**Background**
A hospital campus sends boxed meals from one kitchen to wards and offices in several buildings. The route runs through doors, corridors and lifts, and over short outdoor ramps. Porters with trolleys do this now. The campus needs a self-driving delivery robot with a four-door meal cabinet. Its caretakers will look after it with hand tools.

**Goals**
- Carry 24 meals, 30 kg in all, in boxes up to 200 x 150 x 100 mm, behind four separately locked doors.
- Run at 1.1 m/s or more on the level, and for 6 hours on one charge.
- Climb, descend and stand on 15 degree ramps with a sharp foot, dry or wet, fully loaded.
- Brake from full speed on the level within 0.5 m, with an emergency stop to ISO 13850.
- With a flat battery, let a keyholder take the meals out and staff push the robot away.
- Let the battery be changed without taking the cabinet off.

**Constraints**
- Drive forward through 800 mm doorways and turn round in a 1.5 m corridor.
- At most 1,200 mm long and 1,250 mm high, to share a lift car and be seen over.
- Cross 30 mm lift-sill gaps.
- At most 150 kg empty.
- Work in rain showers.
- The campus docks charge at 24 V through two sprung contacts, 226 and 246 mm above the floor.
- The chosen lidar is 103.3 mm across and 72 mm high. It is held by one 1/4-20 screw and two 4 mm dowels 88.9 mm apart.
- 20 robots a year.

The maker builds special vehicles. It has machining, sheet-metal, welding, printing and assembly shops, and suppliers for castings, mouldings, forgings, extrusions, rubber, gears, coatings and circuit boards.

The designer's answer:

**What the ramp asks**

I budget 120 kg empty, but the pieces add up to about 136 kg, an estimate until one is weighed. Loads therefore start from 136 + 30 = 166 kg, or 1,630 N. On 15 degrees the pull is 1,630 x sin 15 = 422 N. Two driven wheels of 160 mm radius then need 34 N m each.

**Turning in a corridor**

With driven wheels at the rear, 365 mm behind the middle, the far corner of a 1,030 x 690 mm body sweeps a 1.87 m circle. That fails the corridor. With the driven axle in the middle, the body sweeps 1.22 m. A front caster swung straight out makes it 1.29 m. So the robot has two drive wheels amidships and a caster near each corner.

**Keeping the drive wheels down**

Six wheels on a rigid frame fail at a ramp's foot. The trailing front casters touch 348 mm ahead of the drive axle and the rear ones 415 mm behind it. On 15 degrees the drive wheels would hang about 49 mm in the air. Drive wheels sprung straight to the frame would reach the ground, but carry only the spring's load, however full the cabinet.

Each side therefore gets two arms on one pivot. The caster arm carries the front caster and the drive arm carries the gearmotor. On the level the drive arm bears on a pin in the caster arm, and both share the load as one bogie. At a ramp's foot a tension spring swings the drive arm down alone by 16 degrees, 48 mm at the wheel. The caster arm's own 1.5 degrees gives the rest. The spring pulls 250 N at 208 mm, or 52 N m. Statics put about 65% of the weight on the drive wheels, still to be measured.

The rear casters sit on a beam that rocks 2.5 degrees each way, so the frame rests on three points.

The arms are 8 mm S355, laser-cut, with turned tubes welded in. One 25 mm C45 shaft passes through both bogies, so their bending moments balance inside it. A wheel load of 530 N acts 180 mm outside the boss. With the caster's share that makes about 130 N m, and over 1,520 mm³ it gives 85 MPa.

**Torque through a worm**

A 450 W, 3,000 rpm motor gives 1.43 N m. Through 40:1 at 70% efficiency that is 40 N m, with 60 N m at peak, against the 34 needed. The wheel turns at 75 rpm, or 1.26 m/s. A 20:1 box would double the speed, but even without losses it gives only 29 N m. The worm also lets the motor lie lengthwise, clear of the wheel.

The wheel hangs 106 mm outboard of the gearbox's middle, which loads the outer 6005 bearing with about 1.3 kN. The 20 mm shaft sees 530 N x 53 mm / 785 mm³ = 36 MPa at its shoulder. The motor's 1 N m spring brake holds 40 N m at the wheel.

**A low battery in a welded frame**

The frame is S235: 20 x 30 mm rails, 30 mm cross tubes and two 3 mm keel plates. The 25.6 V, 50 Ah battery lies between the keel plates with 3.5 mm at each side. Its top is at 186 mm and the bumper's lower edge at 212 mm, so it slides out to the rear underneath.

**Four rooms in folded sheet**

A moulded shell needs tools that 20 cabinets a year don't justify. The cabinet is laser-cut and folded 5052 sheet, 1.5 and 2 mm thick, on a 6 mm floor, with sawn 6063 profiles round the openings. Tabs locate the inner walls for welding. The brake can't form a ball corner, so the four upper corners are printed in PA12.

Each room has a floor and two lift-out shelves, with two boxes on each level. The tightest way in is at the bottom: 122 mm between the opening's edge and the shelf's lip, for a 100 mm box. A full ceiling is welded to the top rims, so water that gets under the roof runs off outside the rooms.

**Locked, but never shut in**

Outside hinges could be unpinned by a thief. Each room's door turns on a 6 mm rod and pin inside its heel, and the pin's set screw is reached only from inside the room. A magnet holds the shut door until a motor-driven claw takes its striker. A cable from a knob in the keyed front bay opens each lock without power. A lever on each gearbox frees its wheel for pushing.

**Stopping**

Only the drive wheels brake. At 2 m/s² the robot stops in 1.26² / (2 x 2) = 0.40 m, which needs a tyre friction of 0.31. Downhill the computer lowers the speed, to 0.2 m/s at 15 degrees. Either stop button or corner scanner opens a safety relay. The drivers then brake, and 0.7 s later the relay cuts their torque and supply.

**Leads and order of building**

All leads between chassis and cabinet unplug at seven M12 sockets in the floor, each with its own coding. The motor leads hang in loose loops, because the drive arms move.

Frame, arms and cabinet are welded and coated first. The bogies are offered up together, the shaft is pushed through, and the springs are drawn up by their eye bolts. Battery, bumpers and skirts follow. The finished cabinet is lowered with its four rubber mounts, which are screwed from below.

**Verdicts and weak spots**

- **Meals and payload:** met. Four rooms of six boxes; two side by side take 300 x 200 mm of a 346 x 291 mm shelf, and 30 kg is in every load above.
- **Doorway:** met driving forward, at 694 mm over pulls and screw heads. If the robot reverses in a doorway, the front casters can swing out to 445 mm from the centreline, so it must not change direction there.
- **Length, height, turning:** met, at 1,074 mm over the front stop button's guard, 1,108 mm and 1.29 m.
- **Sill gaps:** met. A 200 mm caster dips about 1 mm into 30 mm.
- **Speed:** met, 1.26 m/s at the motor's rated speed.
- **15 degree ramp, dry:** to be tested. Climbing takes 34 of the rated 40 N m, but rolling resistance and the worm's lower efficiency from rest have still to be added. Standing needs a friction of tan 15 / 0.65 = 0.41, and going down a sharp foot about 0.62.
- **15 degree ramp, wet:** missed at a sharp foot, and to be tested on the slope itself. Going down asks about 0.62 for the last 0.15 m, so such a foot needs a transition. As the brief's feet are sharp, the rear casters, then still on the slope, must brake too, even without power, before release: at steady speed, with the braking shared by load, that leaves tan 15 = 0.27, to be tested fully loaded. A stronger spring would lift the front casters uphill, where acceleration is already held to 0.2 m/s².
- **Braking:** 0.40 m once the drivers brake, to be tested. Relay and drivers may take 0.08 s to respond before 0.5 m is passed. If they need longer, the top speed must come down towards 1.1 m/s, which stops in 0.30 m.
- **Emergency stop:** to be tested, and its circuit's performance level to be calculated. Someone caught at the tail can't reach the front button, 772 mm up. A second therefore stands on the rear slope of the roof, 1.02 m up and 0.26 m in from the tail, clear of the dock. Nearer the tail the loft is too shallow for it. Its guard hides parts of the lidar's five lowest beams to the rear, up to 12 degrees wide.
- **Six hours:** to be tested. 1,280 Wh allows 213 W; the electronics and lamps take about 125 W. If driving and the coils of brakes and contactors draw more than the other 88 W on average, the battery must grow.
- **Mass:** about 136 kg by estimate, to be weighed.
- **Rain:** to be tested.
- **Flat battery:** met on the level, by the release knobs and freewheel levers, but pushing is missed on a ramp. A freed robot has no brake, so it may be pushed on the level only. So that it can't run away on a ramp, the levers must be changed before release, to free the wheels and the rear casters' new brakes only while a grip at the tail is held; whether a rolling wheel can be caught so has to be tested.
- **Battery change:** met, with the rear casters turned clear of the battery's gate. The motor drivers are worse off: the cabinet must be lifted off to reach them. Hand tools alone don't do that, so unless the campus has a hoist, the deck must get an access from outside before release.
- **Dock and lidar:** met, at the given heights and hole pattern.
- **20 a year:** met without moulds for the made pieces, though the quarter-round top rims may need an extrusion die; not costed.

One more limit: one rear caster can rise only 23 mm over the other, and that with the beam's buffer squeezed.

The model doesn't yet have the changes called for above: it still lacks the rear casters' brakes, the grip at the tail that the freewheel levers need and, for a campus without a hoist, the outside access to the deck.

design.py (build123d, millimetres) builds the pieces and their assembly, and ends with product, the parts list, where each made piece names the folder of its shop programs. Its other words: bodies: what moves as one, the first standing still; joins: how the copies of a body hold; joints: a tree, each at 0 in the pose drawn; stops: copies that meet at the end of a range; loops: pins that close a linkage; couples: gears, screws, belts and cables; rolls: how it runs on the floor; springs: their two ends; cables: drawn only; order: each copy with the way it comes from, and how far; show: about six seconds of the product at work; along: threaded on before the wire is fixed; carries: the load of its use; yearly: how many are made in a year; spec: the ratings, loads, sizes and flows of such a product; drives: what moves each axis; tools: tool points with their payload. Part 1 of 5:

FILE: design.py
"""Six-wheel delivery robot with a four-door meal cabinet. X: toward the touchscreen, Y: left, Z: up."""
import math

from build123d import *


# ---- Outline of the robot
HALF_L, HALF_W, CORNER = 515, 345, 30
ARC_X, ARC_Y = HALF_L - CORNER, HALF_W - CORNER
SHEET, THIN, PRESS = 2, 1.5, 0.05
SIDES = (-1, 1)  # right, left
CLEAR = {3: 3.4, 4: 4.5, 5: 5.5, 6: 6.6, 8: 9}  # clearance holes by thread
PITCH = {3: 0.5, 4: 0.7, 5: 0.8, 6: 1, 6.35: 1.27, 8: 1.25, 10: 1, 12: 1.75, 16: 1.5, 22: 1.5}

# ---- Frame
TUBE, TUBE_WALL, TUBE_R = 30, 2, 3
RAIL_HALF, RAIL_Y, RAIL_Z, RAIL_W, RAIL_WALL = 435, 222, 340, 20, 2.5  # narrow, so that the drive tyre rises beside it; the caster arm swings clear of the posts on its inner face
RAIL_IN, RAIL_OUT, RAIL_UNDER = RAIL_Y - RAIL_W / 2, RAIL_Y + RAIL_W / 2, RAIL_Z - TUBE / 2
END_TUBE_X, MID_TUBE_X, BEAM_TUBE_X = RAIL_HALF - TUBE / 2, 150, -310
RIVNUT_D, RIVNUT_HEAD = 9, 1
SKIRT_SCREWS_X, END_SCREW_Y = (-300, -140, 140, 300), 150
KEEL_Y, KEEL_T = 98, 3
TRAY_Z, DECK_Z, DECK_T = 70, 190, 3
DECK_TOP, WEB_X = DECK_Z + DECK_T, MID_TUBE_X - TUBE / 2 - KEEL_T
WEB_HOLES, WEB_HOLE_Z = {"CAN": -72, "right driver": -48, "stop": -16, "feed": 16, "left driver": 48}, 312
BATTERY, NOSE_X, PAD_FOAM, PAD_GAP, PAD_Z = (420, 189, 114), 140, 6, 4, 155
BATTERY_REAR = NOSE_X - PAD_GAP - BATTERY[0]
BATTERY_X, BATTERY_SCREW_Y, BATTERY_THREAD = BATTERY_REAR + BATTERY[0] / 2, 60, 12
PLUG_X, PLUG_Z, BATTERY_SOCKETS = BATTERY_REAR - 12, TRAY_Z + 95, (45, -45, -5)  # keyed: plus, minus, CAN
GATE_X, GATE_Z, GATE_H, GATE_HALF, GATE_SCREW_Y = BATTERY_REAR, 125, 48, 119, 110
DRIVER_X, DRIVER_Y, DRIVER = 35, 48, (150, 80, 45)
BUS_X, CHOPPER_X, POWER_Y, POWER_SIZE = -230, -135, 45, 60  # a contactor stands to the right of each
DECK_WINDOW = (-72, 36, 70)  # x, length, width
BUS_H, CONTACTOR_H, SOCKET_H, PLUG_L = 45, 55, 6, 45  # a plug this long fits before each socket on deck, motors and floor
MOUNTS = [(x, s * 185) for x in (378, -255) for s in SIDES]
MOUNT_H, MOUNT_THREAD, LUG_T = 20, 8, 4

# ---- Drive wheels
WHEEL_R, WHEEL_Y = 160, 283
TREAD_BLOCKS = 32
HUB_D, HUB_FROM, HUB_TO, HUB_FLANGE, HUB_PCD = 34, -53, 16, (-16, -8), 54
SHAFT_D, KEY, KEY_L = 20, 6, 45  # key to DIN 6885
SHAFT_THREAD, DOME_DEPTH = 23, 19  # the M12 end passes the locking insert of its DIN 986 nut by two pitches
GEARBOX_W, WORM_OFFSET, GEARBOX_PILOT, GEARBOX_PCD, RATIO = 80, 40, 60, 82, 40
FREEWHEEL_X, FREEWHEEL_L, FREEWHEEL_HALF, FREEWHEEL_RANGE = -60, 120, 36, 30
MOTOR_X, MOTOR_FLANGE, MOTOR_SCREW, MOTOR_D = 58, 76, 31, 70
MOTOR_L, BRAKE_L, ENCODER_L = 125, 40, 30
POWER_SOCKET, ENCODER_SOCKET = (49, 0, MOTOR_L + 9), (10, 0, MOTOR_L + BRAKE_L + ENCODER_L + SOCKET_H)  # their mouths, inboard of the axis; both face the tail

# ---- Bogies: on each side a caster arm and a drive arm turn on one pivot
PIVOT_X, PIVOT_Z, PIVOT_D = 165, 90, 25
PIVOT_TUBE_D, PIVOT_TUBE_L, PIVOT_TUBE_EDGE, BUSH_D, BUSH_FLANGE = 34, 64, 0.5, 28, 1.5
ARM_Y, ARM_T, ARM_ANGLE, ARM_BEND_R, ARM_BAND = 217, 8, 40, 18, (132, 178)
PIVOT_OUT = ARM_Y + ARM_T + 1
PIVOT_IN = PIVOT_OUT - PIVOT_TUBE_L
JOURNAL_END = PIVOT_OUT + BUSH_FLANGE + 0.3
JOURNAL_D, END_THREAD = PIVOT_D - 0.06, 18
TIES, TIE_L = ((15, 29), (-33, 14)), 44
SPACER_EDGE = 0.3
PIVOT_WASHER, TIE_SPACER = (30, 8.5, 4, 0.5), (14, 8.5, TIE_L, SPACER_EDGE)  # outside, bore, length, chamfer
GEARBOX_Y = ARM_Y - GEARBOX_W / 2
DRIVE_ARM_Y, DRIVE_TUBE_L = GEARBOX_Y - GEARBOX_W / 2 - ARM_T / 2, 54
DRIVE_TUBE_IN = PIVOT_IN - 2 * BUSH_FLANGE - DRIVE_TUBE_L
BOSS_D, BOSS_L, BOSS_SCREW = 36, 22, 7
BOSS_SPAN = 2 * (DRIVE_TUBE_IN - BUSH_FLANGE - 0.2)  # both bosses are faced to this +/-0.1 after welding, which leaves the arms 1 of end float in all
BOSS_IN = BOSS_SPAN / 2 - BOSS_L
BOGIE_RANGE = (-1.5, 6)  # caster up, which leaves a swung-out tyre 6 under the skirt, and caster down
DROOP = 16  # the drive arm sinks this far from the caster arm: 48 at the wheel, as the foot of a 15 degree ramp asks
POST_D, POST_WALL, POST_FOOT, SEAT_SHANK = 42, 2, 262, 16
POST_L, SEAT_HOLE = RAIL_Z + TUBE / 2 - POST_FOOT, SEAT_SHANK + 0.2
STOP_Y, STOP_Z, STOP_PIN_D, STOP_SLEEVE = RAIL_IN - POST_D / 2, 283, 20, (28, 14)
STOP_PIN_IN = DRIVE_ARM_Y - STOP_SLEEVE[1] / 2 - 1
SEAT_D, SEAT_L, SEAT_THREAD, BOGIE_BUFFER, BUFFER_GAPS = 20, 69, 13, 10, (17, 1.5)  # gaps ahead of the stop pin and behind it
DRIVE_SPRING = dict(wire=4, outer=44, coils=31, free=200, fitted=390)  # 250 N, and 175 at full droop; a stronger one would lift the front casters uphill
SPRING_X, SPRING_Z, EYE_L, SPRING_LUG_T, HOOK_SEAT = PIVOT_X - 40, 298, 130, 6, 1.2  # a hook lies this far from the middle of its hole
EYE_X, SPRING_LUG_X = SPRING_X - DRIVE_SPRING["fitted"] - 2 * HOOK_SEAT, BEAM_TUBE_X + TUBE / 2 - 3 - SPRING_LUG_T

# ---- Casters and rear beam
CASTER_R, TRAIL = 100, 50
FRONT_X, FRONT_Y, REAR_X, REAR_Y = 398, 295, -365, 260
CASTERS = [(FRONT_X, -FRONT_Y, 126), (FRONT_X, FRONT_Y, 128), (REAR_X, -REAR_Y, 250), (REAR_X, REAR_Y, 235)]  # swivel, and the way it trails
FORK_T, FORK_HALF, FORK_R, CROWN_Z, CROWN_HALF, CROWN_DROP = 5, 30, 12, 202, 22, 28
HEAD_D, HEAD_Z, HEAD_L, STEM_D = 40, 213, 77, 15
BEARING_6202, BEARING_608 = (15, 21.4, 35, 11), (8, 12.5, 22, 7)  # bore, inner ring, outside, width
STEM_SLEEVE, STEM_SPACER, STEM_RING = (20, STEM_D + 0.2), 44, 6
STEM_HEAD, STEM_FLATS, STEM_WASHER = (30, 5), 24, (20, 8.5, 3, SPACER_EDGE)
UPPER_BEARING_Z = HEAD_Z + BEARING_6202[3] + STEM_SPACER
CASTER_HUB, RIM_PCD, RIM_CLOCK = 20, 56, 15
AXLE_SLEEVE, AXLE_SPACER, AXLE_COLLAR = (12, 8.2), 2 * (CASTER_HUB - BEARING_608[3]), FORK_HALF - CASTER_HUB
BEAM, BEAM_HALF, BEAM_Z, BEAM_RANGE, BEAM_BUFFER, BEAM_LUG_T = (30, 50, 2.5, 4), REAR_Y - 14, 254, 2.5, 38, 6  # its range ends before a swung-out tyre meets the skirt
BEAM_LUGS_X = (-END_TUBE_X + TUBE / 2, BEAM_TUBE_X - TUBE / 2 - BEAM_LUG_T)
BEAM_PIN_END = 14

# ---- Skirts and bumpers
SKIRT_Z, FENDER_Z, SKIRT_HALF, FENDER_HALF, WHEEL_GAP, FENDER_LIP = 212, 314, 432, 335, 110, 10
SKIRT_NOTCH, SKIRT_SCREW_X, SKIRT_SCREW_Z = (85, 308, 283), 424, (220, 252)
BUMPER_H, RECESS_Y, PLATE_Y, PAN_HOLE = 48, 123, 245, (485, 40)
PLATE_X = RAIL_HALF + RIVNUT_HEAD
BUMPER_TOP = SKIRT_Z + BUMPER_H
LAMP_L, FRONT_LAMP_Z, SIDE_LAMP = 160, 310, (238, 292)
FRONT_LAMP_HEAD, SIDE_LAMP_HEAD = (46, 32, 68), (15, 50, 25)  # beside the stud, out from the foot, tilt
SCANNER, SCANNER_PITCH, SCANNER_W, SCANNER_BASE, HOOD_H, HOOD_FLANGE = (478, 298), 40, 60, 42, 45, 3
SPEAKER, SPEAKER_SCREWS_X = (456, 70, 146), (454, 482)
BREAKER, BREAKER_PITCH, RESET = (160, 290), 56, (-160, 290)
CHARGER, CONTACT_Z, CONTACT_SCREW_Y, CONTACT = (30, 140, 44), (12, 32), 55, (8, 128, 12)
CONTACT_SLOT, CHARGER_THREAD = (CONTACT[2] + 0.2, 2), 18
CONTACT_HOLE, CONTACT_COLLAR = 8, (12, 1.5)
JUNCTION_AT, JUNCTION_SCREWS = (338, -195), [(-13, s * 7) for s in SIDES]

# ---- Cabinet
FLOOR_Z, FLOOR_T, WALL_H = 359, 6, 536
BASE_Z = FLOOR_Z + FLOOR_T
EAVE_Z = BASE_Z + WALL_H
MEET_X, BULKHEAD_X, SEAM = -102, 309, 0.5
SILL_H, SILL_W, BAY_SILL, PROFILE_R, RIM_WALL = 30, 20, 20, 0.5, 2.5
FACE_Y = HALF_W - SILL_W
ROOM_L, CEILING_H = BULKHEAD_X - MEET_X - SHEET / 2, WALL_H + CORNER - THIN  # the ceiling lies flush with the rims' crest
TAB, TAB_HOLE = (9.6, FLOOR_T - 1), 10  # tabs locate the inner walls in floor and ceiling, and are plug-welded
LONG_TABS, CROSS_TABS, BULKHEAD_TABS, FACE_TABS = (-400, 200), (80, 250), (-200, 200), (-300, 100)
DRAINS, DRAIN_D = [(MEET_X + a * 200, s * 285) for s in SIDES for a in SIDES], 20
INNER_LEDGE, OUTER_LEDGE, LEDGE_H, LEDGE_Y = 30, 70, 20, (8, 304)
SHELF_Z, SHELF_L, SHELF_LIP, SHELF_BACK, LIP_INSET, LIP_PLAY = (545, 725), 346, 15, 3, 10, 2  # the front lip lies this far in from the ledges' ends, and clear of each
SHELF_W = LEDGE_Y[1] - LIP_INSET - SHELF_BACK
DOOR_W, DOOR_H, DOOR_DEPTH, HINGE_IN, HEEL_GAP, MEET_GAP = 377.5, 500, 14, 8, 4, 1.5
HEEL_D, HEEL_WALL, HEEL_SEAT, DOOR_BUSH_FLANGE, DOOR_RANGE = 12, 2.5, (8, 14), 2, 105  # the stay ends the swing 7 degrees before the skin meets its post
ROD_D, ROD_EDGE, PIN_L = 6, 0.5, SILL_H + 13
PIN_SCREW_Z, PIN_GROOVE = 8, (4, 5)  # over the floor; diameter and width
PIN_GROOVE_Z = FLOOR_T + PIN_SCREW_Z - PIN_GROOVE[1] / 2
ROD_L, BAY_ROD_L = WALL_H + 11.5 - PIN_L, WALL_H - 0.5 - PIN_L  # up to the inside of the side rim, and to the end rim
DOOR_FOAM, BAY_FOAM, GASKET_HEEL = 8, 12, -2
HEEL_SKIN = 4  # a cargo door's skin ends this far behind the hinge, so that its corner passes the post by 3
HINGE_SPAN = MEET_GAP + DOOR_W - HINGE_IN
HINGE_Y = HALF_W - HINGE_IN
POST_X = MEET_X + MEET_GAP + DOOR_W + HEEL_GAP
DOOR_Z = BASE_Z + SILL_H + DOOR_BUSH_FLANGE + DOOR_H / 2
OPENING = (10, 362, 239)  # from the meeting line, and half height
PULL, PULL_MOUTH, PULL_X, PULL_STUD = (66, 122), (28, 82), HINGE_SPAN - 65, 52
PULL_WALL, PULL_DEPTH, PULL_UNDERCUT = 2, 22, 12  # the fingers hook behind the plate, toward the hinge
TONGUE_X, CLAW_Y, CLAW_RANGE = HINGE_SPAN - 17, 62, 40
LOCK_STUDS, LOCK_STUD_L, LOCK_EAR = ((-18, 28), (2, -28)), 15, 3  # inward and up from the claw's axis; staggered, so that two locks stand back to back
CLAW_HALF, TONGUE_HALF, TONGUE_PLAY = 4, 12, 4  # the door may hang this much high or low
MAGNET_X, MAGNET, MAGNET_GAP = -21, (16, 20), 0.3
STAY_PIVOT, STAY_SLIDER, STAY_LUG, STAY_T, STAY_NECK = (100, 3), (170, 21), (60, 16, 9), 2, 8  # along the door and inward; the lug's length, depth, and edge to hole
LOCK_CABLE_Y, LOCK_CABLE_Z = (300, 275), 912  # rear and front lock
RELEASE_Y, RELEASE_Z, RELEASE_STROKE, RELEASE_BEND = (205, 240), 900, 18, 30  # the hand releases of the rear and front lock, in the bay
STRIKER_STUDS, STUD_L, STUD_WASHER = [(TONGUE_X - 15, s * 20) for s in SIDES], 10, 1.6
BAY_DOOR_W, BAY_DOOR_H = 580, 490
BAY_HINGE = (HALF_L - HINGE_IN, -BAY_DOOR_W / 2 + HINGE_IN)
BAY_MID = BAY_DOOR_W / 2 - HINGE_IN
BAY_DOOR_Z = BASE_Z + BAY_SILL + DOOR_BUSH_FLANGE + BAY_DOOR_H / 2
BAY_FRAME_X, BAY_OPENING = HALF_L - SHEET - BAY_SILL, (550, 465)
SCREEN, SCREEN_AT, SCREEN_CUT, SCREEN_BACK, SCREEN_SCREW = (210, 153), (BAY_MID, 130), (192, 138), 26, 50  # 7 inch panel cut-out
STOP_AT, STOP_HOLE = (BAY_MID - 194, 140), 22.3  # IEC 60947-5-1 hole
LATCH_AT, LATCH, LATCH_CUT, LATCH_KEY = (BAY_MID + 237, 0), (36, 146), (26, 124), -52
WINDOW_AT, WINDOW, WINDOW_SCREW, WINDOW_DEPTH = (BAY_MID, -142), (118, 89), (52, 51), 28
CAMERA_Z, READER_Z, CAMERA_PITCH, CAMERA_THREAD = 20, -21, 45, 3.5  # two M3 at 45, 3.5 deep at most, as on a D435
BOX_BACK, BOX_HOLE, BOX_HOLE_X, BOX_WEB = 5, 15, -49.5, 3  # an angled USB plug passes beside the camera's end

# ---- Roof
ROOF_TOP_Z, ROOF_TOP, ROOF_EAVE, ROOF_EAVE_Z, HIP_GAP = 1036, (95, 53), (488, 318), 934, 0.05
RIB_X, RIB_HALF, RIB_FOOT, RIB_SCREW, RIB_HOLE_Z = 60, 270, 30, (18, 255), -62
END_RIB_X, END_RIB_HALF, END_RIB_SCREW_Y = 400, 230, 200
ROOF_SEAL, ROOF_SEAL_W, ROOF_SEAL_H, ROOF_SEAL_BITE = (478, 313), 10, 9, 0.9
ENTRY_X, ENTRY_D, ENTRY_PCD, ENTRY_LEADS = 360, 40, 22, (5, 2.5, 2.5, 4, 2.5, 2.5)  # the roof's leads come into the bay here
LIDAR_D, LIDAR_BANDS, LIDAR_DOWEL, LIDAR_THREAD = 103.3, (19, 38, 14.7), 44.45, 7.1  # VLP-16 base: 1/4-20 UNC and two dowels
LIDAR_PLATE, DOWEL_HOLE, SEAL_WASHER, IMU_Y, IMU_PITCH = (2 * RIB_X, 100, 6), 3.98, 2, 28, 44
LIDAR_CABLE_X = -80
ANTENNA, ANTENNA_END, ANTENNA_SIDE = (150, 22, 6), (468, 170), 300
ANTENNA_BOOT = (5, 14)
ANTENNA_LEAD, ANTENNA_HOLE = (112, 8), 12  # along the eave and up the slope; an SMA plug passes
TAIL_STOP_X, TAIL_LEAD = 250, (335, -60)  # the rear stop button, as near the tail as the loft's depth allows, and where its lead enters the bay

# ---- Electronics bay
PANEL, PANEL_T, PANEL_X, PANEL_Z, PANEL_SCREW = (500, 440), 3, BULKHEAD_X + 10, 635, (235, 205)
UNITS = {"Computer": (-130, 765, 170, 130, 66), "Router": (135, 785, 150, 90, 34), "Network switch": (135, 650, 130, 70, 28), "Converter": (-135, 610, 140, 70, 40), "Lidar box": (5, 650, 56, 80, 24)}  # y, z, width, height, depth
PANEL_BLANKS, PANEL_RIM = [(7, 775, 90, 140), (5, 510, 110, 170)], 15  # where it carries nothing: y, z, width, height
EAR, EAR_T = 7, 3
DIN_AT, DIN_L, DIN_SCREW, FUSES_Y, RELAY_Y = (-140, 490), 170, 75, -165, -105  # EN 60715 rail, 35 x 7.5
FUSE_BLOCK, RELAY_CASE = (66, 70, 60), (45, 99, 85)
BOARD, BOARD_AT, BOARD_T, BOARD_R, BOARD_SCREW = (130, 90), (130, 510), 1.6, 3, (60, 40)
BOARD_PLUGS = {"lock 1": (-39, 33), "lock 2": (-13, 33), "lock 3": (13, 33), "lock 4": (39, 33), "supply": (-36, -33), "lamps": (-6, -33), "USB": (60, -8)}
SOCKET_ROWS = {345: ("Rear scanner", "Stop", "Feed", "Front scanner"), 380: ("Lamp", "CAN", "Driver")}
SOCKET_PITCH, SOCKET_ENDS, SOCKET_NOSE, SOCKET_CODING = 32, (18, -18), 12, 45  # their ends, from the floor's top; M12 plugs; degrees from one coding to the next
FLOOR_SOCKETS = {name: (x, (k - (len(row) - 1) / 2) * SOCKET_PITCH) for x, row in SOCKET_ROWS.items() for k, name in enumerate(row)}
FAN_AT, FAN, FAN_PITCH = (362, -110), 80, 71.5
OUTLET_AT, OUTLET_H = (FAN_AT[0], -FAN_AT[1]), 10

UP, DOWN, FORE, AFT, LEFT, RIGHT = (0, 0, 1), (0, 0, -1), (1, 0, 0), (-1, 0, 0), (0, 1, 0), (0, -1, 0)
CUT = Mode.SUBTRACT
FOUR = [(a, b) for a in SIDES for b in SIDES]


# ---------------------------------------------------------------- Features
def at(x, y, z, way=UP, along=None):
    """A place whose own Z points along way."""
    return Plane((x, y, z), x_dir=along or (LEFT if abs(way[0]) == 1 else FORE), z_dir=way).location


def outline(*corners, plane=Plane.XY):
    """A sketch through corners (u, v) or (u, v, radius)."""
    with BuildSketch(plane) as sketch:
        Polygon(*[c[:2] for c in corners], align=None)
        for u, v, *radius in corners:
            if radius:
                fillet(sketch.vertices().sort_by_distance((u, v, 0))[0], radius[0])
    return sketch.sketch


def rounded(u0, u1, v0, v1, radius, plane=Plane.XY):
    return outline((u0, v0, radius), (u1, v0, radius), (u1, v1, radius), (u0, v1, radius), plane=plane)


def block(x0, x1, y0, y1, z0, z1, mode=Mode.ADD):
    with Locations(((x0 + x1) / 2, (y0 + y1) / 2, (z0 + z1) / 2)):
        Box(abs(x1 - x0), abs(y1 - y0), abs(z1 - z0), mode=mode)


def boss(d, start, way, length, mode=Mode.ADD):
    with Locations(at(*start, way)):
        Cylinder(d / 2, length, align=(Align.CENTER, Align.CENTER, Align.MIN), mode=mode)


def holes(d, starts, way, depth):
    with Locations(*[at(*start, way) for start in starts]):
        Cylinder(d / 2, depth, align=(Align.CENTER, Align.CENTER, Align.MIN), mode=CUT)


def tap_drill(d):
    return math.ceil(10 * (d - PITCH[d]) - 0.01) / 10


def blind_threads(d, starts, way, depth):
    holes(d, starts, way, depth)
    holes(tap_drill(d), starts, way, depth + 2 * PITCH[d])


def turned(*corners, mode=Mode.ADD):
    """Revolves corners (r, z) about Z."""
    revolve(outline(*corners, plane=Plane.XZ), Axis.Z, mode=mode)


def flange(start, end, out, fold, t, length, angle=90, radius=None):
    """Bends the sheet on from its edge start-end, which lies on the face inside the bend, toward fold."""
    r, start, out, fold = radius or t, Vector(start), Vector(out), Vector(fold)
    spot = lambda a, reach: start + fold * r + (out * math.sin(math.radians(a)) - fold * math.cos(math.radians(a))) * reach
    run = (out * math.cos(math.radians(angle)) + fold * math.sin(math.radians(angle))) * length
    inner, outer = spot(angle, r), spot(angle, r + t)
    tip = [inner, inner + run, outer + run, outer] if length else [inner, outer]
    edges = [Edge.make_three_point_arc(spot(0, k), spot(angle / 2, k), spot(angle, k)) for k in (r, r + t)]
    edges += [Edge.make_line(a, b) for a, b in [(spot(0, r), spot(0, r + t)), *zip(tip, tip[1:])]]
    way = Vector(end) - start
    extrude(Face(Wire(edges)), way.length, dir=way.normalized())


def box_tube(w, h, wall, r, length, plane):
    with BuildSketch(plane) as section:
        RectangleRounded(w, h, r)
        RectangleRounded(w - 2 * wall, h - 2 * wall, max(r - wall, 0.2), mode=CUT)
    extrude(section.sketch, length / 2, both=True)


def circle_of(count, diameter, first=45):
    return [(diameter / 2 * math.cos(math.radians(first + 360 * k / count)), diameter / 2 * math.sin(math.radians(first + 360 * k / count))) for k in range(count)]


def sleeve(outside, bore, length, edge=0.0):
    with BuildPart() as part:
        Cylinder(outside / 2, length, align=(Align.CENTER, Align.CENTER, Align.MIN))
        if bore:
            holes(bore, [(0, 0, 0)], UP, length)
        if edge:
            chamfer(part.edges().filter_by(GeomType.CIRCLE), edge)
    return part.part


# ---------------------------------------------------------------- Standard parts
CAP_HEAD = {3: (5.5, 3, 2.5), 4: (7, 4, 3), 5: (8.5, 5, 4), 6: (10, 6, 5), 6.35: (9.5, 6.35, 4.8), 8: (13, 8, 6)}  # across, high, key
BUTTON_HEAD = {3: (5.7, 1.65, 2), 4: (7.6, 2.2, 2.5), 5: (9.5, 2.75, 3), 6: (10.5, 3.3, 4), 8: (14, 4.4, 5)}
HEXAGON = {4: (7, 3.2, 5), 5: (8, 4.7, 6.2), 8: (13, 6.8, 9.2)}  # across flats, high, with insert
CLINCH = {4: (7.9, 5.4, 2), 6: (11, 8.7, 4)}  # body, shank, high


def key_socket(size, top, depth):
    with BuildSketch(Plane.XY.offset(top)) as socket:
        RegularPolygon(size / 2, 6, major_radius=False)
    extrude(socket.sketch, -depth, mode=CUT)


def hexagon(flats, high):
    with BuildSketch() as section:
        RegularPolygon(flats / 2, 6, major_radius=False)
    extrude(section.sketch, high)


def make_cap_screw(d, length):
    across, high, key = CAP_HEAD[d]
    with BuildPart() as part:
        turned((0, -length), (d / 2 - 0.4, -length), (d / 2, -length + 0.4), (d / 2, 0), (across / 2, 0), (across / 2, high - 0.4), (across / 2 - 0.4, high), (0, high))
        key_socket(key, high, high / 2)
    return part.part


def make_button_screw(d, length):
    across, high, key = BUTTON_HEAD[d]
    with BuildPart() as part:
        turned((0, -length), (d / 2 - 0.4, -length), (d / 2, -length + 0.4), (d / 2, 0), (across / 2, 0), (across / 2, 0.2 * high), (0.38 * across, 0.7 * high), (0.65 * key, high), (0, high))
        key_socket(key, high, 0.6 * high)
    return part.part


def make_tapping_screw():
    with BuildPart() as part:
        turned((0, -9.5), (0.3, -9.5), (1.45, -7.2), (1.45, 0), (2.75, 0), (2.75, 1.4), (1.8, 2.4), (0, 2.4))
        block(-1.4, 1.4, -0.3, 0.3, 1.2, 2.4, CUT)
        block(-0.3, 0.3, -1.4, 1.4, 1.2, 2.4, CUT)
    return part.part


def make_set_screw(d, length):
    point = 0.12 * d
    with BuildPart() as part:
        turned((0, -length), (d / 2 - point, -length), (d / 2, point - length), (d / 2, 0), (0, 0))
        key_socket(d / 2, 0, 0.39 * length)
    return part.part


def make_plain_nut(d):
    flats, high, _ = HEXAGON[d]
    with BuildPart() as part:
        hexagon(flats, high)
        holes(d, [(0, 0, 0)], UP, high)
    return part.part


def make_thin_nut(d, flats, high):
    with BuildPart() as part:
        hexagon(flats, high)
        holes(d, [(0, 0, 0)], UP, high)
    return part.part


def make_eye_bolt():
    """DIN 444 M8, threaded up to the eye; origin in the eye."""
    with BuildPart() as part:
        boss(18, (-4.5, 0, 0), FORE, 9)
        boss(8, (0, 0, 0), DOWN, EYE_L)
        holes(8, [(-4.5, 0, 0)], FORE, 9)
    return part.part


def make_lock_nut(d):
    flats, high, top = HEXAGON[d]
    with BuildPart() as part:
        hexagon(flats, high)
        turned((0, high), (0.47 * flats, high), (0.4 * flats, top), (0, top))
        holes(d, [(0, 0, 0)], UP, top)
    return part.part


def make_dome_nut():
    with BuildPart() as part:
        hexagon(18, 9.6)
        turned((0, 9.6), (8.5, 9.6), (8.5, 24, 8.2), (0, 24))
        holes(12, [(0, 0, 0)], UP, DOME_DEPTH)
    return part.part


def make_clinch_nut(d):
    body, shank, high = CLINCH[d]
    with BuildPart() as part:
        turned((d / 2, -0.9), (shank / 2, -0.9), (shank / 2, 0), (body / 2, 0), (body / 2, high), (d / 2, high))
    return part.part


def make_clinch_stud(d, length):
    """Its head lies flush in the sheet's far face, at z = 0."""
    tip = 0.12 * d
    with BuildPart() as part:
        turned((0, 0), (d / 2, 0), (d / 2, length - tip), (d / 2 - tip, length), (0, length))
    return part.part


def make_weld_stud():
    """ISO 13918 PT M4; it stands on z = 0."""
    with BuildPart() as part:
        turned((0, 0), (2.75, 0), (2.75, 0.8), (2, 0.8), (2, STUD_L), (0, STUD_L))
    return part.part


def make_rivet_nut():
    with BuildPart() as part:
        turned((3, -13), (RIVNUT_D / 2, -13), (RIVNUT_D / 2, 0), (6.5, 0), (6.5, RIVNUT_HEAD), (3, RIVNUT_HEAD))
    return part.part


def make_inner_ring(bearing):
    bore, ring, _, width = bearing
    return sleeve(ring, bore, width)


def make_outer_ring(bearing):
    _, ring, outside, width = bearing
    return sleeve(outside, ring + 0.1, width, 0.3)


def make_flanged_bush(bore, outside, collar, collar_t, length):
    """The collar stands on z = 0, the body goes down."""
    with BuildPart() as part:
        turned((bore / 2, -length), (outside / 2 - 0.3, -length), (outside / 2, -length + 0.8), (outside / 2, 0), (collar / 2, 0), (collar / 2, collar_t), (bore / 2, collar_t))
    return part.part


def make_buffer(d, high):
    with BuildPart() as part:
        turned((0, -10), (3, -10), (3, 0), (d / 2, 0), (d / 2, high, 2), (0, high))
    return part.part


def make_cabinet_mount():
    """Its stud ends flush in the floor; the screw comes from below."""
    with BuildPart() as part:
        turned((4, 0), (20, 0), (20, MOUNT_H), (4, MOUNT_H), (4, MOUNT_H + FLOOR_T), (0, MOUNT_H + FLOOR_T), (0, MOUNT_THREAD), (4, MOUNT_THREAD))
    return part.part


def coding(name):
    return SOCKET_CODING * (list(FLOOR_SOCKETS).index(name) + 1)


def make_floor_socket(name):
    """A socket on each side of the floor; its nose passes the floor's thread. The narrow key stands at its own angle to the wide one, so only its own plug goes in."""
    (top, foot), nose, body = SOCKET_ENDS, SOCKET_NOSE / 2, -FLOOR_T - 2
    with BuildPart() as part:
        hexagon(20, 4)
        turned((0, foot), (nose, foot), (nose, body), (7, body), (8, body + 1), (8, 0), (nose, 0), (nose, top), (0, top))
        holes(9, [(0, 0, foot), (0, 0, top - 8)], UP, 8)
        for angle, wide in ((0, 2), (coding(name), 1.2)):
            with Locations(*[Rot(0, 0, angle) * Pos(4.2, 0, z) for z in (foot + 4, top - 4)]):
                Box(1.6, wide, 8)
    return part.part


def make_grommet(hole, bore, wall):
    """Its top flange stands on z = 0, and its lip lies behind the wall."""
    r = hole / 2
    with BuildPart() as part:
        turned((bore / 2, -wall - 1.5), (r, -wall - 1.5), (r + 0.6, -wall), (r, -wall), (r, 0), (r + 2.5, 0), (r + 2, 2), (bore / 2, 2))
    return part.part


ENTRY_HOLES = circle_of(len(ENTRY_LEADS), ENTRY_PCD, 0)


def make_cable_entry():
    with BuildPart() as part:
        add(make_grommet(ENTRY_D, 0, THIN))
        for d, (u, v) in zip(ENTRY_LEADS, ENTRY_HOLES):
            holes(d, [(u, v, 2)], DOWN, THIN + 4)
    return part.part


# ---------------------------------------------------------------- Frame
def make_rail():
    with BuildPart() as part:
        box_tube(RAIL_W, TUBE, RAIL_WALL, TUBE_R, 2 * RAIL_HALF, Plane.YZ)
        holes(RIVNUT_D, [(x, RAIL_W / 2, 0) for x in SKIRT_SCREWS_X], RIGHT, RAIL_WALL)
        holes(RIVNUT_D, [(s * REAR_X, 0, -TUBE / 2) for s in SIDES], UP, RAIL_WALL)  # rivet nut at the rear, drain in front
    return part.part


def make_cross_tube():
    with BuildPart() as part:
        box_tube(TUBE, TUBE, TUBE_WALL, TUBE_R, 2 * RAIL_IN, Plane.XZ)
        holes(RIVNUT_D, [(TUBE / 2, s * END_SCREW_Y, 0) for s in SIDES], AFT, TUBE_WALL)  # rivet nuts at the ends, vents elsewhere
    return part.part


def make_keel_plate():
    """Origin on the bogie pivot."""
    rel = lambda corners: [(x - PIVOT_X, z - PIVOT_Z, *r) for x, z, *r in corners]
    front, rear, foot, saddle = MID_TUBE_X + TUBE / 2, BEAM_TUBE_X - TUBE / 2 + 3, TRAY_Z - 6, DECK_Z + 20
    with BuildPart() as part:
        extrude(outline(*rel([(rear, saddle, 15), (GATE_X, GATE_Z + GATE_H, 15), (GATE_X, foot, 8), (PIVOT_X + 28, foot, 20), (PIVOT_X + 28, 115, 20), (front - 37, DECK_Z + 5, 30),
                              (front - 3, RAIL_UNDER), (front - 45, RAIL_UNDER), (front - 95, saddle, 20), (rear + 95, saddle, 20), (rear + 45, RAIL_UNDER), (rear, RAIL_UNDER)]), plane=Plane.XZ), KEEL_T, dir=LEFT)
        for x in (-255, -130, -5):
            extrude(rounded(x - PIVOT_X, x + 105 - PIVOT_X, 20, 80, 12, Plane.XZ), KEEL_T, dir=LEFT, mode=CUT)
        holes(BOSS_D + 0.2, [(0, 0, 0)], LEFT, KEEL_T)
    return part.part


def make_cross_web():
    """Carries the wheels' side force from the keel plates to the frame; origin on the deck. The plugs of the motors' leads pass its windows."""
    with BuildPart() as part:
        block(0, KEEL_T, -KEEL_Y, KEEL_Y, 0, RAIL_Z + 5 - DECK_TOP)
        for s in SIDES:
            extrude(rounded(s * 9, s * 77, 8, 42, 8, Plane.YZ), KEEL_T, dir=FORE, mode=CUT)
        holes(16, [(0, y, WEB_HOLE_Z - DECK_TOP) for y in WEB_HOLES.values()], FORE, KEEL_T)
    return part.part


def make_battery_tray():
    """The battery slides in over its turned-down lip, with 3.5 to each keel plate and 4 to the deck."""
    half = BATTERY[0] / 2 - 2
    with BuildPart() as part:
        block(-half, half, -KEEL_Y, KEEL_Y, 0, SHEET)
        flange((-half, -KEEL_Y, 0), (-half, KEEL_Y, 0), AFT, DOWN, SHEET, 12, 25)
        holes(20, [(x, 0, 0) for x in (-140, 0, 140)], UP, SHEET)  # drains
    return part.part


DRIVER_SCREWS = [(DRIVER_X + a * (DRIVER[0] / 2 + EAR), s * DRIVER_Y + a * 28) for s in SIDES for a in SIDES]
POWER_SCREWS = [(x + a * (POWER_SIZE / 2 + EAR), s * POWER_Y + a * 20) for x in (BUS_X, CHOPPER_X) for s in SIDES for a in SIDES]


def window(x, y, w, h):
    return rounded(x - w / 2, x + w / 2, y - h / 2, y + h / 2, 6)


def make_power_deck():
    """Carries the drivers; its turned-down nose stops the battery."""
    nose = NOSE_X - DECK_T
    with BuildPart() as part:
        block(BATTERY_REAR, nose, -KEEL_Y, KEEL_Y, 0, DECK_T)
        flange((nose, -KEEL_Y, 0), (nose, KEEL_Y, 0), FORE, DOWN, DECK_T, 65)
        holes(4, [(x, y, 0) for x, y in DRIVER_SCREWS + POWER_SCREWS], UP, DECK_T)
        for s in SIDES:  # lightened, but not under the drivers, which it cools
            for x in (BUS_X, CHOPPER_X):
                extrude(window(x, s * POWER_Y, POWER_SIZE - 14, POWER_SIZE - 14), DECK_T, dir=UP, mode=CUT)
            extrude(window(DECK_WINDOW[0], s * POWER_Y, *DECK_WINDOW[1:]), DECK_T, dir=UP, mode=CUT)
    return part.part


def make_battery_gate():
    """Screwed to the battery, which is pulled out by it. The outer screws draw it to the frame, and so the battery's front into the pad on the deck's nose."""
    flat, rib = GATE_H / 2 - 2 * KEEL_T, KEEL_Y - 8
    with BuildPart() as part:
        extrude(rounded(-GATE_HALF, GATE_HALF, -flat, flat, 4, Plane.YZ), KEEL_T, dir=AFT)
        for s in SIDES:
            flange((-KEEL_T, -rib, s * flat), (-KEEL_T, rib, s * flat), (0, 0, s), AFT, KEEL_T, 12)
        holes(CLEAR[6], [(0, s * y, 0) for s in SIDES for y in (GATE_SCREW_Y, BATTERY_SCREW_Y)], AFT, KEEL_T)
    return part.part


def make_gate_lug():
    """Origin on the screw."""
    root, tip = KEEL_Y + KEEL_T - GATE_SCREW_Y, GATE_HALF - GATE_SCREW_Y
    with BuildPart() as part:
        extrude(outline((root, -20), (tip, -12, 5), (tip, 12, 5), (root, 20)), LUG_T, dir=UP)
        holes(6, [(0, 0, 0)], UP, LUG_T)
    return part.part


def make_battery_pad():
    with BuildPart() as part:
        extrude(rounded(-16, 16, -80, 80, 4), PAD_FOAM)
    return part.part


PIVOT_BOSS, SHAFT_EDGE = (BOSS_D, PIVOT_D, BOSS_L, 0.5), 1


def make_pivot_boss():
    with BuildPart() as part:
        add(sleeve(*PIVOT_BOSS))
        holes(6, [(BOSS_D / 2, 0, BOSS_SCREW)], AFT, BOSS_D / 2)
    return part.part


def make_pivot_shaft():
    """Ground and hard-chromed; it slides out of its bosses to either side."""
    with BuildPart() as part:
        Cylinder(JOURNAL_D / 2, 2 * JOURNAL_END)
        chamfer(part.edges().filter_by(GeomType.CIRCLE), SHAFT_EDGE)
        for s in SIDES:
            blind_threads(8, [(0, 0, s * JOURNAL_END)], (0, 0, -s), END_THREAD)
    return part.part


def make_buffer_post():
    with BuildPart() as part:
        add(sleeve(POST_D, POST_D - 2 * POST_WALL, POST_L))
        holes(SEAT_HOLE, [(-POST_D / 2, 0, STOP_Z - POST_FOOT)], FORE, POST_D)
    return part.part


# Turned profiles are (radius, z), from the upper face down.
SEAT_TAIL = -POST_D - 3
SEAT_BACK = [(SEAT_D / 2, 0), (SEAT_SHANK / 2, 0), (SEAT_SHANK / 2, SEAT_TAIL + 1), (SEAT_SHANK / 2 - 1, SEAT_TAIL)]


def make_buffer_seat():
    with BuildPart() as part:
        turned((0, SEAT_L), (SEAT_D / 2 - SPACER_EDGE, SEAT_L), (SEAT_D / 2, SEAT_L - SPACER_EDGE), *SEAT_BACK, (0, SEAT_TAIL))
        blind_threads(6, [(0, 0, SEAT_L)], DOWN, SEAT_THREAD)
    return part.part


def make_spring_lug():
    """Origin on the eye bolt."""
    top = RAIL_UNDER - SPRING_Z
    with BuildPart() as part:
        extrude(outline((-13, -13, 10), (13, -13, 10), (24, top), (-24, top)), SPRING_LUG_T, dir=UP)
        holes(CLEAR[8], [(0, 0, 0)], UP, SPRING_LUG_T)
    return part.part


def make_mount_lug():
    """Origin under the rubber mount."""
    reach = RAIL_IN - MOUNTS[1][1]
    with BuildPart() as part:
        extrude(outline((24, reach), (-24, reach), (-24, -24, 12), (24, -24, 12)), LUG_T, dir=DOWN)
        holes(CLEAR[8], [(0, 0, 0)], DOWN, LUG_T)
    return part.part


def make_junction_lug():
    """Origin over the junction box."""
    reach = -RAIL_IN - JUNCTION_AT[1]
    with BuildPart() as part:
        extrude(outline((-22, reach), (8, reach), (8, 16, 4), (-22, 16, 4)), LUG_T, dir=UP)
        holes(4, [(u, v, 0) for u, v in JUNCTION_SCREWS], UP, LUG_T)
    return part.part


def make_beam_lug(bore):
    top = RAIL_Z + TUBE / 2 - 7 - BEAM_Z
    with BuildPart() as part:
        extrude(outline((-20, -22, 18), (20, -22, 18), (60, top), (-60, top)), BEAM_LUG_T, dir=UP)
        holes(bore + 0.2, [(0, 0, 0)], UP, BEAM_LUG_T)
    return part.part


BEAM_PIN_L = BEAM_LUGS_X[1] - BEAM_LUGS_X[0]


PIN_TIP = BEAM_PIN_L + BEAM_LUG_T - 0.5
BEAM_PIN = [(BEAM_PIN_END / 2 - 0.5, PIN_TIP), (BEAM_PIN_END / 2, PIN_TIP - 0.5), (BEAM_PIN_END / 2, BEAM_PIN_L), (JOURNAL_D / 2 - 0.5, BEAM_PIN_L), (JOURNAL_D / 2, BEAM_PIN_L - 0.5), (JOURNAL_D / 2, 0.5), (JOURNAL_D / 2 - 0.5, 0)]


def make_beam_pin():
    with BuildPart() as part:
        turned((0, PIN_TIP), *BEAM_PIN, (0, 0))
        blind_threads(8, [(0, 0, PIN_TIP)], DOWN, END_THREAD)
    return part.part


# ---------------------------------------------------------------- Bogies and rear beam
AXLE = (-PIVOT_X, WHEEL_R - PIVOT_Z)
LOBE = [(-50, 12, 20), (8, -44, 25), (42, 32, 20)]
GEARBOX_SCREWS = circle_of(4, GEARBOX_PCD)
STOP_R = STOP_Z - PIVOT_Z


def make_bogie_arm(side):
    """Carries the front caster; origin on the pivot, on the inner face. The right arm is the left one mirrored."""
    offset, lean = FRONT_Y - ARM_Y - ARM_T / 2, math.radians(ARM_ANGLE)
    setback = (ARM_BEND_R + ARM_T / 2) * math.tan(lean / 2)
    knee = FRONT_X - PIVOT_X - offset / math.tan(lean) - setback
    (low, high), top = ARM_BAND, STOP_R + 23
    with BuildPart() as part:
        extrude(outline(*LOBE, (46, 54, 12), (84, 72, 40), (122, low, 15), (knee, low), (knee, high), (105, high, 30), (28, top, 10), (-28, top, 10), (-42, 80, 30), plane=Plane.XZ), ARM_T, dir=LEFT)
        flange((knee, ARM_T, low), (knee, ARM_T, high), FORE, LEFT, ARM_T, offset / math.sin(lean) - setback - HEAD_D / 2, ARM_ANGLE, ARM_BEND_R)
        extrude(outline((-12, 72, 12), (38, 78, 12), (82, 142, 10), (-2, 168, 12), plane=Plane.XZ), ARM_T, dir=LEFT, mode=CUT)
        holes(PIVOT_TUBE_D + 0.2, [(0, 0, 0)], LEFT, ARM_T)
        holes(STOP_PIN_D + 0.2, [(0, 0, STOP_R)], LEFT, ARM_T)
        holes(CLEAR[8], [(u, 0, v) for u, v in TIES], LEFT, ARM_T)
        if side < 0:
            mirror(about=Plane.XZ, mode=Mode.REPLACE)
    return part.part


def make_drive_arm():
    """Carries the gearmotor; origin on the pivot. The rear end of its window bears on the stop pin, so that both arms share
    the load as one bogie; where the ground falls away under the drive wheel, the spring swings this arm down alone."""
    (eye_x, eye_z), ear, inner = (SPRING_X - PIVOT_X, SPRING_Z - PIVOT_Z), 12, -ARM_T / 2
    play = math.degrees(0.5 / STOP_R)
    with BuildPart() as part:
        extrude(outline((26, -26, 22), (26, 22, 22), (-10, 70, 30), (-10, 154, 15), (80, 154, 15), (80, 206, 15), (10, eye_z + ear, 20), (eye_x - ear, eye_z + ear, 8), (eye_x - ear, eye_z - ear, 8),
                        (eye_x + 6, eye_z - ear, 2), (-56, 100, 25), (-214, 125, 28), (-214, 18, 35), (-20, -26, 22), plane=Plane.XZ), ARM_T / 2, both=True)
        with BuildSketch(Plane.XZ):
            SlotArc(Edge.make_circle(STOP_R, start_angle=90 - DROOP + play, end_angle=90 - play), STOP_SLEEVE[0] + 1)
        extrude(amount=ARM_T, both=True, mode=CUT)
        holes(PIVOT_TUBE_D + 0.2, [(0, inner, 0)], LEFT, ARM_T)
        holes(GEARBOX_PILOT + 0.3, [(AXLE[0], inner, AXLE[1])], LEFT, ARM_T)
        holes(CLEAR[8], [(AXLE[0] + u, inner, AXLE[1] + v) for u, v in GEARBOX_SCREWS], LEFT, ARM_T)
        holes(8, [(eye_x, inner, eye_z)], LEFT, ARM_T)  # for the spring's hook
    return part.part


def make_arm_cheek():
    with BuildPart() as part:
        extrude(outline((-58, 20, 10), LOBE[1], (46, 42, 10), (5, 46, 20), plane=Plane.XZ), ARM_T / 2, both=True)
        holes(PIVOT_TUBE_D + 0.3, [(0, -ARM_T / 2, 0)], LEFT, ARM_T)
        holes(8, [(u, -ARM_T / 2, v) for u, v in TIES], LEFT, ARM_T)
    return part.part


STOP_PIN = (STOP_PIN_D, 0, ARM_Y + ARM_T - STOP_PIN_IN, 1)


def make_stop_pin():
    return sleeve(*STOP_PIN)


def make_drive_spring():  # its hooks are drawn as part of the coil
    outer = DRIVE_SPRING["outer"]
    return sleeve(outer, outer - 2 * DRIVE_SPRING["wire"], DRIVE_SPRING["fitted"])


def make_pivot_tube(length):
    return sleeve(PIVOT_TUBE_D, BUSH_D, length, PIVOT_TUBE_EDGE)


def make_pivot_washer():
    return sleeve(*PIVOT_WASHER)


def make_tie_spacer():
    return sleeve(*TIE_SPACER)


HEAD_SEAT, HEAD_WAIST, UPPER_SEAT = (BEARING_6202[2] - 0.02) / 2, 15.5, UPPER_BEARING_Z - HEAD_Z  # N7 seats for two 6202
HEAD_OUTSIDE = [(HEAD_D / 2 - 1, HEAD_L), (HEAD_D / 2, HEAD_L - 1), (HEAD_D / 2, 0.5), (HEAD_D / 2 - 0.5, 0)]
HEAD_UPPER_BORE = [(HEAD_SEAT + 0.8, HEAD_L), (HEAD_SEAT + 0.3, HEAD_L - 0.5), (HEAD_SEAT + 0.3, UPPER_SEAT + BEARING_6202[3] + 1.3), (HEAD_SEAT, UPPER_SEAT + BEARING_6202[3] + 1), (HEAD_SEAT, UPPER_SEAT), (HEAD_WAIST, UPPER_SEAT)]
HEAD_LOWER_BORE = [(HEAD_WAIST, BEARING_6202[3]), (HEAD_SEAT, BEARING_6202[3]), (HEAD_SEAT, 0.5), (HEAD_SEAT + 0.5, 0)]


def make_head_tube():
    with BuildPart() as part:
        turned(*HEAD_OUTSIDE[::-1], *HEAD_UPPER_BORE, *HEAD_LOWER_BORE)
    return part.part


def make_tube_plug(bore, collar):
    r = bore / 2 + PRESS
    with BuildPart() as part:
        turned((r - 1.5, -8), (r - 0.6, -8), (r, -7), (r, 0), (r + collar, 0), (r + collar, 1), (0, 1), (0, -0.8), (r - 1.5, -0.8))
    return part.part


def make_rear_beam():
    w, h, *_ = BEAM
    with BuildPart() as part:
        box_tube(*BEAM, 2 * BEAM_HALF, Plane.XZ)
        holes(HEAD_D, [(0, s * REAR_Y, -h / 2) for s in SIDES], UP, h)
        holes(PIVOT_TUBE_D + 0.2, [(-w / 2, 0, 0)], FORE, w)
    return part.part


# ---------------------------------------------------------------- Casters
def make_fork_crown():
    """Origin on its underside, on the swivel axis; the wheel trails toward +X."""
    flat = FORK_HALF - FORK_R
    with BuildPart() as part:
        block(-CROWN_HALF, CROWN_HALF, -flat, flat, 0, FORK_T)
        for s in SIDES:
            flange((-CROWN_HALF, s * flat, 0), (CROWN_HALF, s * flat, 0), (0, s, 0), DOWN, FORK_T, CROWN_DROP - FORK_R, radius=FORK_R)
        holes(STEM_D + 0.2, [(0, 0, 0)], UP, FORK_T)
    return part.part


def make_fork_leg():  # butt-welded to the crown and dressed, as a fork this deep doesn't go on the brake
    drop, eye = CASTER_R - CROWN_Z, 14
    front, tip, rear = [(TRAIL + eye * math.cos(math.radians(a)), drop + eye * math.sin(math.radians(a))) for a in (55, -35, 235)]
    with BuildPart() as part:
        with BuildSketch(Plane.XZ):
            with BuildLine():
                Line((-CROWN_HALF, -CROWN_DROP), (CROWN_HALF, -CROWN_DROP))
                RadiusArc((CROWN_HALF, -CROWN_DROP), front, -70)
                ThreePointArc(front, tip, rear)
                RadiusArc(rear, (-CROWN_HALF, -CROWN_DROP), 115)
            make_face()
        extrude(amount=FORK_T / 2, both=True)
        holes(8.3, [(TRAIL, -FORK_T / 2, drop)], LEFT, FORK_T)
    return part.part

STEM_L = UPPER_BEARING_Z + BEARING_6202[3] - 1 - CROWN_Z  # short of the upper bearing's top, so that the screw clamps the stack
STEM = [(STEM_D / 2 - 1, STEM_L), (STEM_D / 2, STEM_L - 1), (STEM_D / 2, 0), (STEM_HEAD[0] / 2, 0)]


def make_caster_stem():
    r, high = STEM_HEAD[0] / 2, STEM_HEAD[1]
    with BuildPart() as part:
        turned((0, STEM_L), *STEM, (r, 0.5 - high), (r - 0.5, -high), (0, -high))
        for s in SIDES:
            block(s * STEM_FLATS / 2, s * r, -r, r, -high, 0, CUT)  # spanner flats
        blind_threads(8, [(0, 0, STEM_L)], DOWN, END_THREAD)
    return part.part


FOOT_STEP = STEM_RING - 2
STEM_FOOT = [(STEM_SLEEVE[0] / 2 - SPACER_EDGE, STEM_RING), (STEM_SLEEVE[0] / 2, STEM_RING - SPACER_EDGE), (STEM_SLEEVE[0] / 2, FOOT_STEP), (STEM_HEAD[0] / 2 - SPACER_EDGE, FOOT_STEP), (STEM_HEAD[0] / 2, FOOT_STEP - SPACER_EDGE)]


def make_stem_foot():  # clamps the crown against the stem's head, and bears on the inner ring alone
    r, bore = STEM_HEAD[0] / 2, STEM_SLEEVE[1] / 2
    with BuildPart() as part:
        turned(*STEM_FOOT, (r, SPACER_EDGE), (r - SPACER_EDGE, 0), (bore + SPACER_EDGE, 0), (bore, SPACER_EDGE), (bore, STEM_RING - SPACER_EDGE), (bore + SPACER_EDGE, STEM_RING))
    return part.part


def make_stem_spacer():
    return sleeve(*STEM_SLEEVE, STEM_SPACER, SPACER_EDGE)


def make_stem_washer():
    return sleeve(*STEM_WASHER)


def make_axle_spacer(length):
    return sleeve(*AXLE_SLEEVE, length, SPACER_EDGE)


def make_caster_tyre():
    """200 x 50, ribbed."""
    with BuildPart() as part:
        with BuildSketch(Plane.XZ):
            with BuildLine():
                Polyline((56, -18), (52, -18), (52, 18), (56, 18))
                for s in SIDES:
                    ThreePointArc((56, s * 18), (65, s * 23.5), (75, s * 25))
                ThreePointArc((75, 25), (CASTER_R, 0), (75, -25))
            make_face()
            for angle in (-50, -30, -10, 10, 30, 50):
                with Locations(Pos(75, 0) * Rot(0, 0, angle) * Pos(25, 0)):
                    Rectangle(3, 1.4, mode=CUT)
        revolve(axis=Axis.Z)
    return part.part


def make_caster_rim(screw_hole, hand):
    seat, width = (BEARING_608[2] - PRESS) / 2, BEARING_608[3]
    with BuildPart() as part:
        turned((8, 0), (52, 0), (52, 18), (56, 18), (56, 21), (50, 21), (46, 12), (16, 12), (15, CASTER_HUB), (seat, CASTER_HUB), (seat, CASTER_HUB - width), (8, CASTER_HUB - width))
        holes(screw_hole, [(u, hand * v, 0) for u, v in circle_of(4, RIM_PCD, RIM_CLOCK)], UP, 12)
    return part.part


# ---------------------------------------------------------------- Drive wheels and gearmotors
def make_drive_tyre():
    """4.00-5, block tread."""
    half = [(64, 31), (74, 34), (88, 47, 30), (118, 52, 50), (143, 45), (156, 33), (WHEEL_R, 11)]
    room = [(64, 22), (92, 39), (134, 37), (149, 16)]
    with BuildPart() as part:
        turned(*half, *[(r, -z, *f) for r, z, *f in half[::-1]], *[(r, -z) for r, z in room], *room[::-1])
        for s in SIDES:
            turned((128, s * 46), (128, s * 50.2), (131, s * 49.4), (131, s * 46))  # rib round the sidewall
        for z, floor in ((-28, 152), (-9, 155), (9, 155), (28, 152)):
            turned((floor, z - 1.5), (WHEEL_R + 2, z - 1.5), (WHEEL_R + 2, z + 1.5), (floor, z + 1.5), mode=CUT)
        for row, (z, wide) in enumerate(((-37, 17), (-18.5, 19), (0, 18), (18.5, 19), (37, 17))):
            with Locations(*[Rot(0, 0, 360 / TREAD_BLOCKS * (k + row % 2 / 2)) * Pos(155.5 - abs(z) / 5, 0, z) * Rot(20 if row % 2 else -20, 0, 0) for k in range(TREAD_BLOCKS)]):
                Box(14, 4, wide + 1, align=(Align.MIN, Align.CENTER, Align.CENTER), mode=CUT)
    return part.part


VALVE_AT = (*circle_of(1, 84, 122)[0], 3)


def make_drive_rim():
    """5 inch dished rim with a tapped centre boss; +Z is outboard."""
    bore, back = HUB_D / 2 + 0.1, HUB_FLANGE[1]
    dish = [(47, 3, 3), (52, 12, 4), (59, 16, 3), (61, 33, 4), (71, 37, 3), (73, 41), (75, 40), (74, 34), (64, 31), (63, 14), (54, 9)]
    with BuildPart() as part:
        turned((bore, 13), (22, 13), (23, 9), (33, 9, 2), (37, 3, 2), *dish, *[(r, -z, *f) for r, z, *f in dish[::-1]], (38, -3), (36, back), (bore, back))
        holes(6, [(u, v, back) for u, v in circle_of(4, HUB_PCD)], UP, 14)
        holes(6, [VALVE_AT], DOWN, 4)
    return part.part


def make_tyre_valve():
    with BuildPart() as part:
        turned((0, -4), (3, -4), (3, 0), (4, 0), (3, 8), (3, 13), (4, 13), (4, 24, 1), (0, 24))
    return part.part


HUB_FLANGE_D, KEYWAY_TO = 72, SHAFT_D / 2 + 2.8
HUB_FRONT = [(HUB_D / 2 - 1, HUB_TO), (HUB_D / 2, HUB_TO - 1), (HUB_D / 2, HUB_FLANGE[1]), (HUB_FLANGE_D / 2, HUB_FLANGE[1])]
HUB_BACK = [(HUB_FLANGE_D / 2, HUB_FLANGE[0] + 0.5), (HUB_FLANGE_D / 2 - 0.5, HUB_FLANGE[0]), (HUB_D / 2, HUB_FLANGE[0]), (HUB_D / 2, HUB_FROM + 1), (HUB_D / 2 - 1, HUB_FROM)]


def make_wheel_hub():
    bore, (back, face) = SHAFT_D / 2, HUB_FLANGE
    with BuildPart() as part:
        turned(*HUB_FRONT, *HUB_BACK, (bore + 0.5, HUB_FROM), (bore, HUB_FROM + 0.5), (bore, HUB_TO - 0.5), (bore + 0.5, HUB_TO))
        block(0, KEYWAY_TO, -KEY / 2, KEY / 2, HUB_FROM, HUB_TO, CUT)  # DIN 6885 keyway
        holes(CLEAR[6], [(u, v, back) for u, v in circle_of(4, HUB_PCD)], UP, face - back)
    return part.part


SHAFT_SHOULDER, SHAFT_END = WHEEL_Y + HUB_FROM - GEARBOX_Y, WHEEL_Y + HUB_TO - 2 - GEARBOX_Y
KEY_MID = (SHAFT_SHOULDER + SHAFT_END) / 2
MOTOR_SCREWS = [(a * MOTOR_SCREW, b * MOTOR_SCREW) for a, b in FOUR]
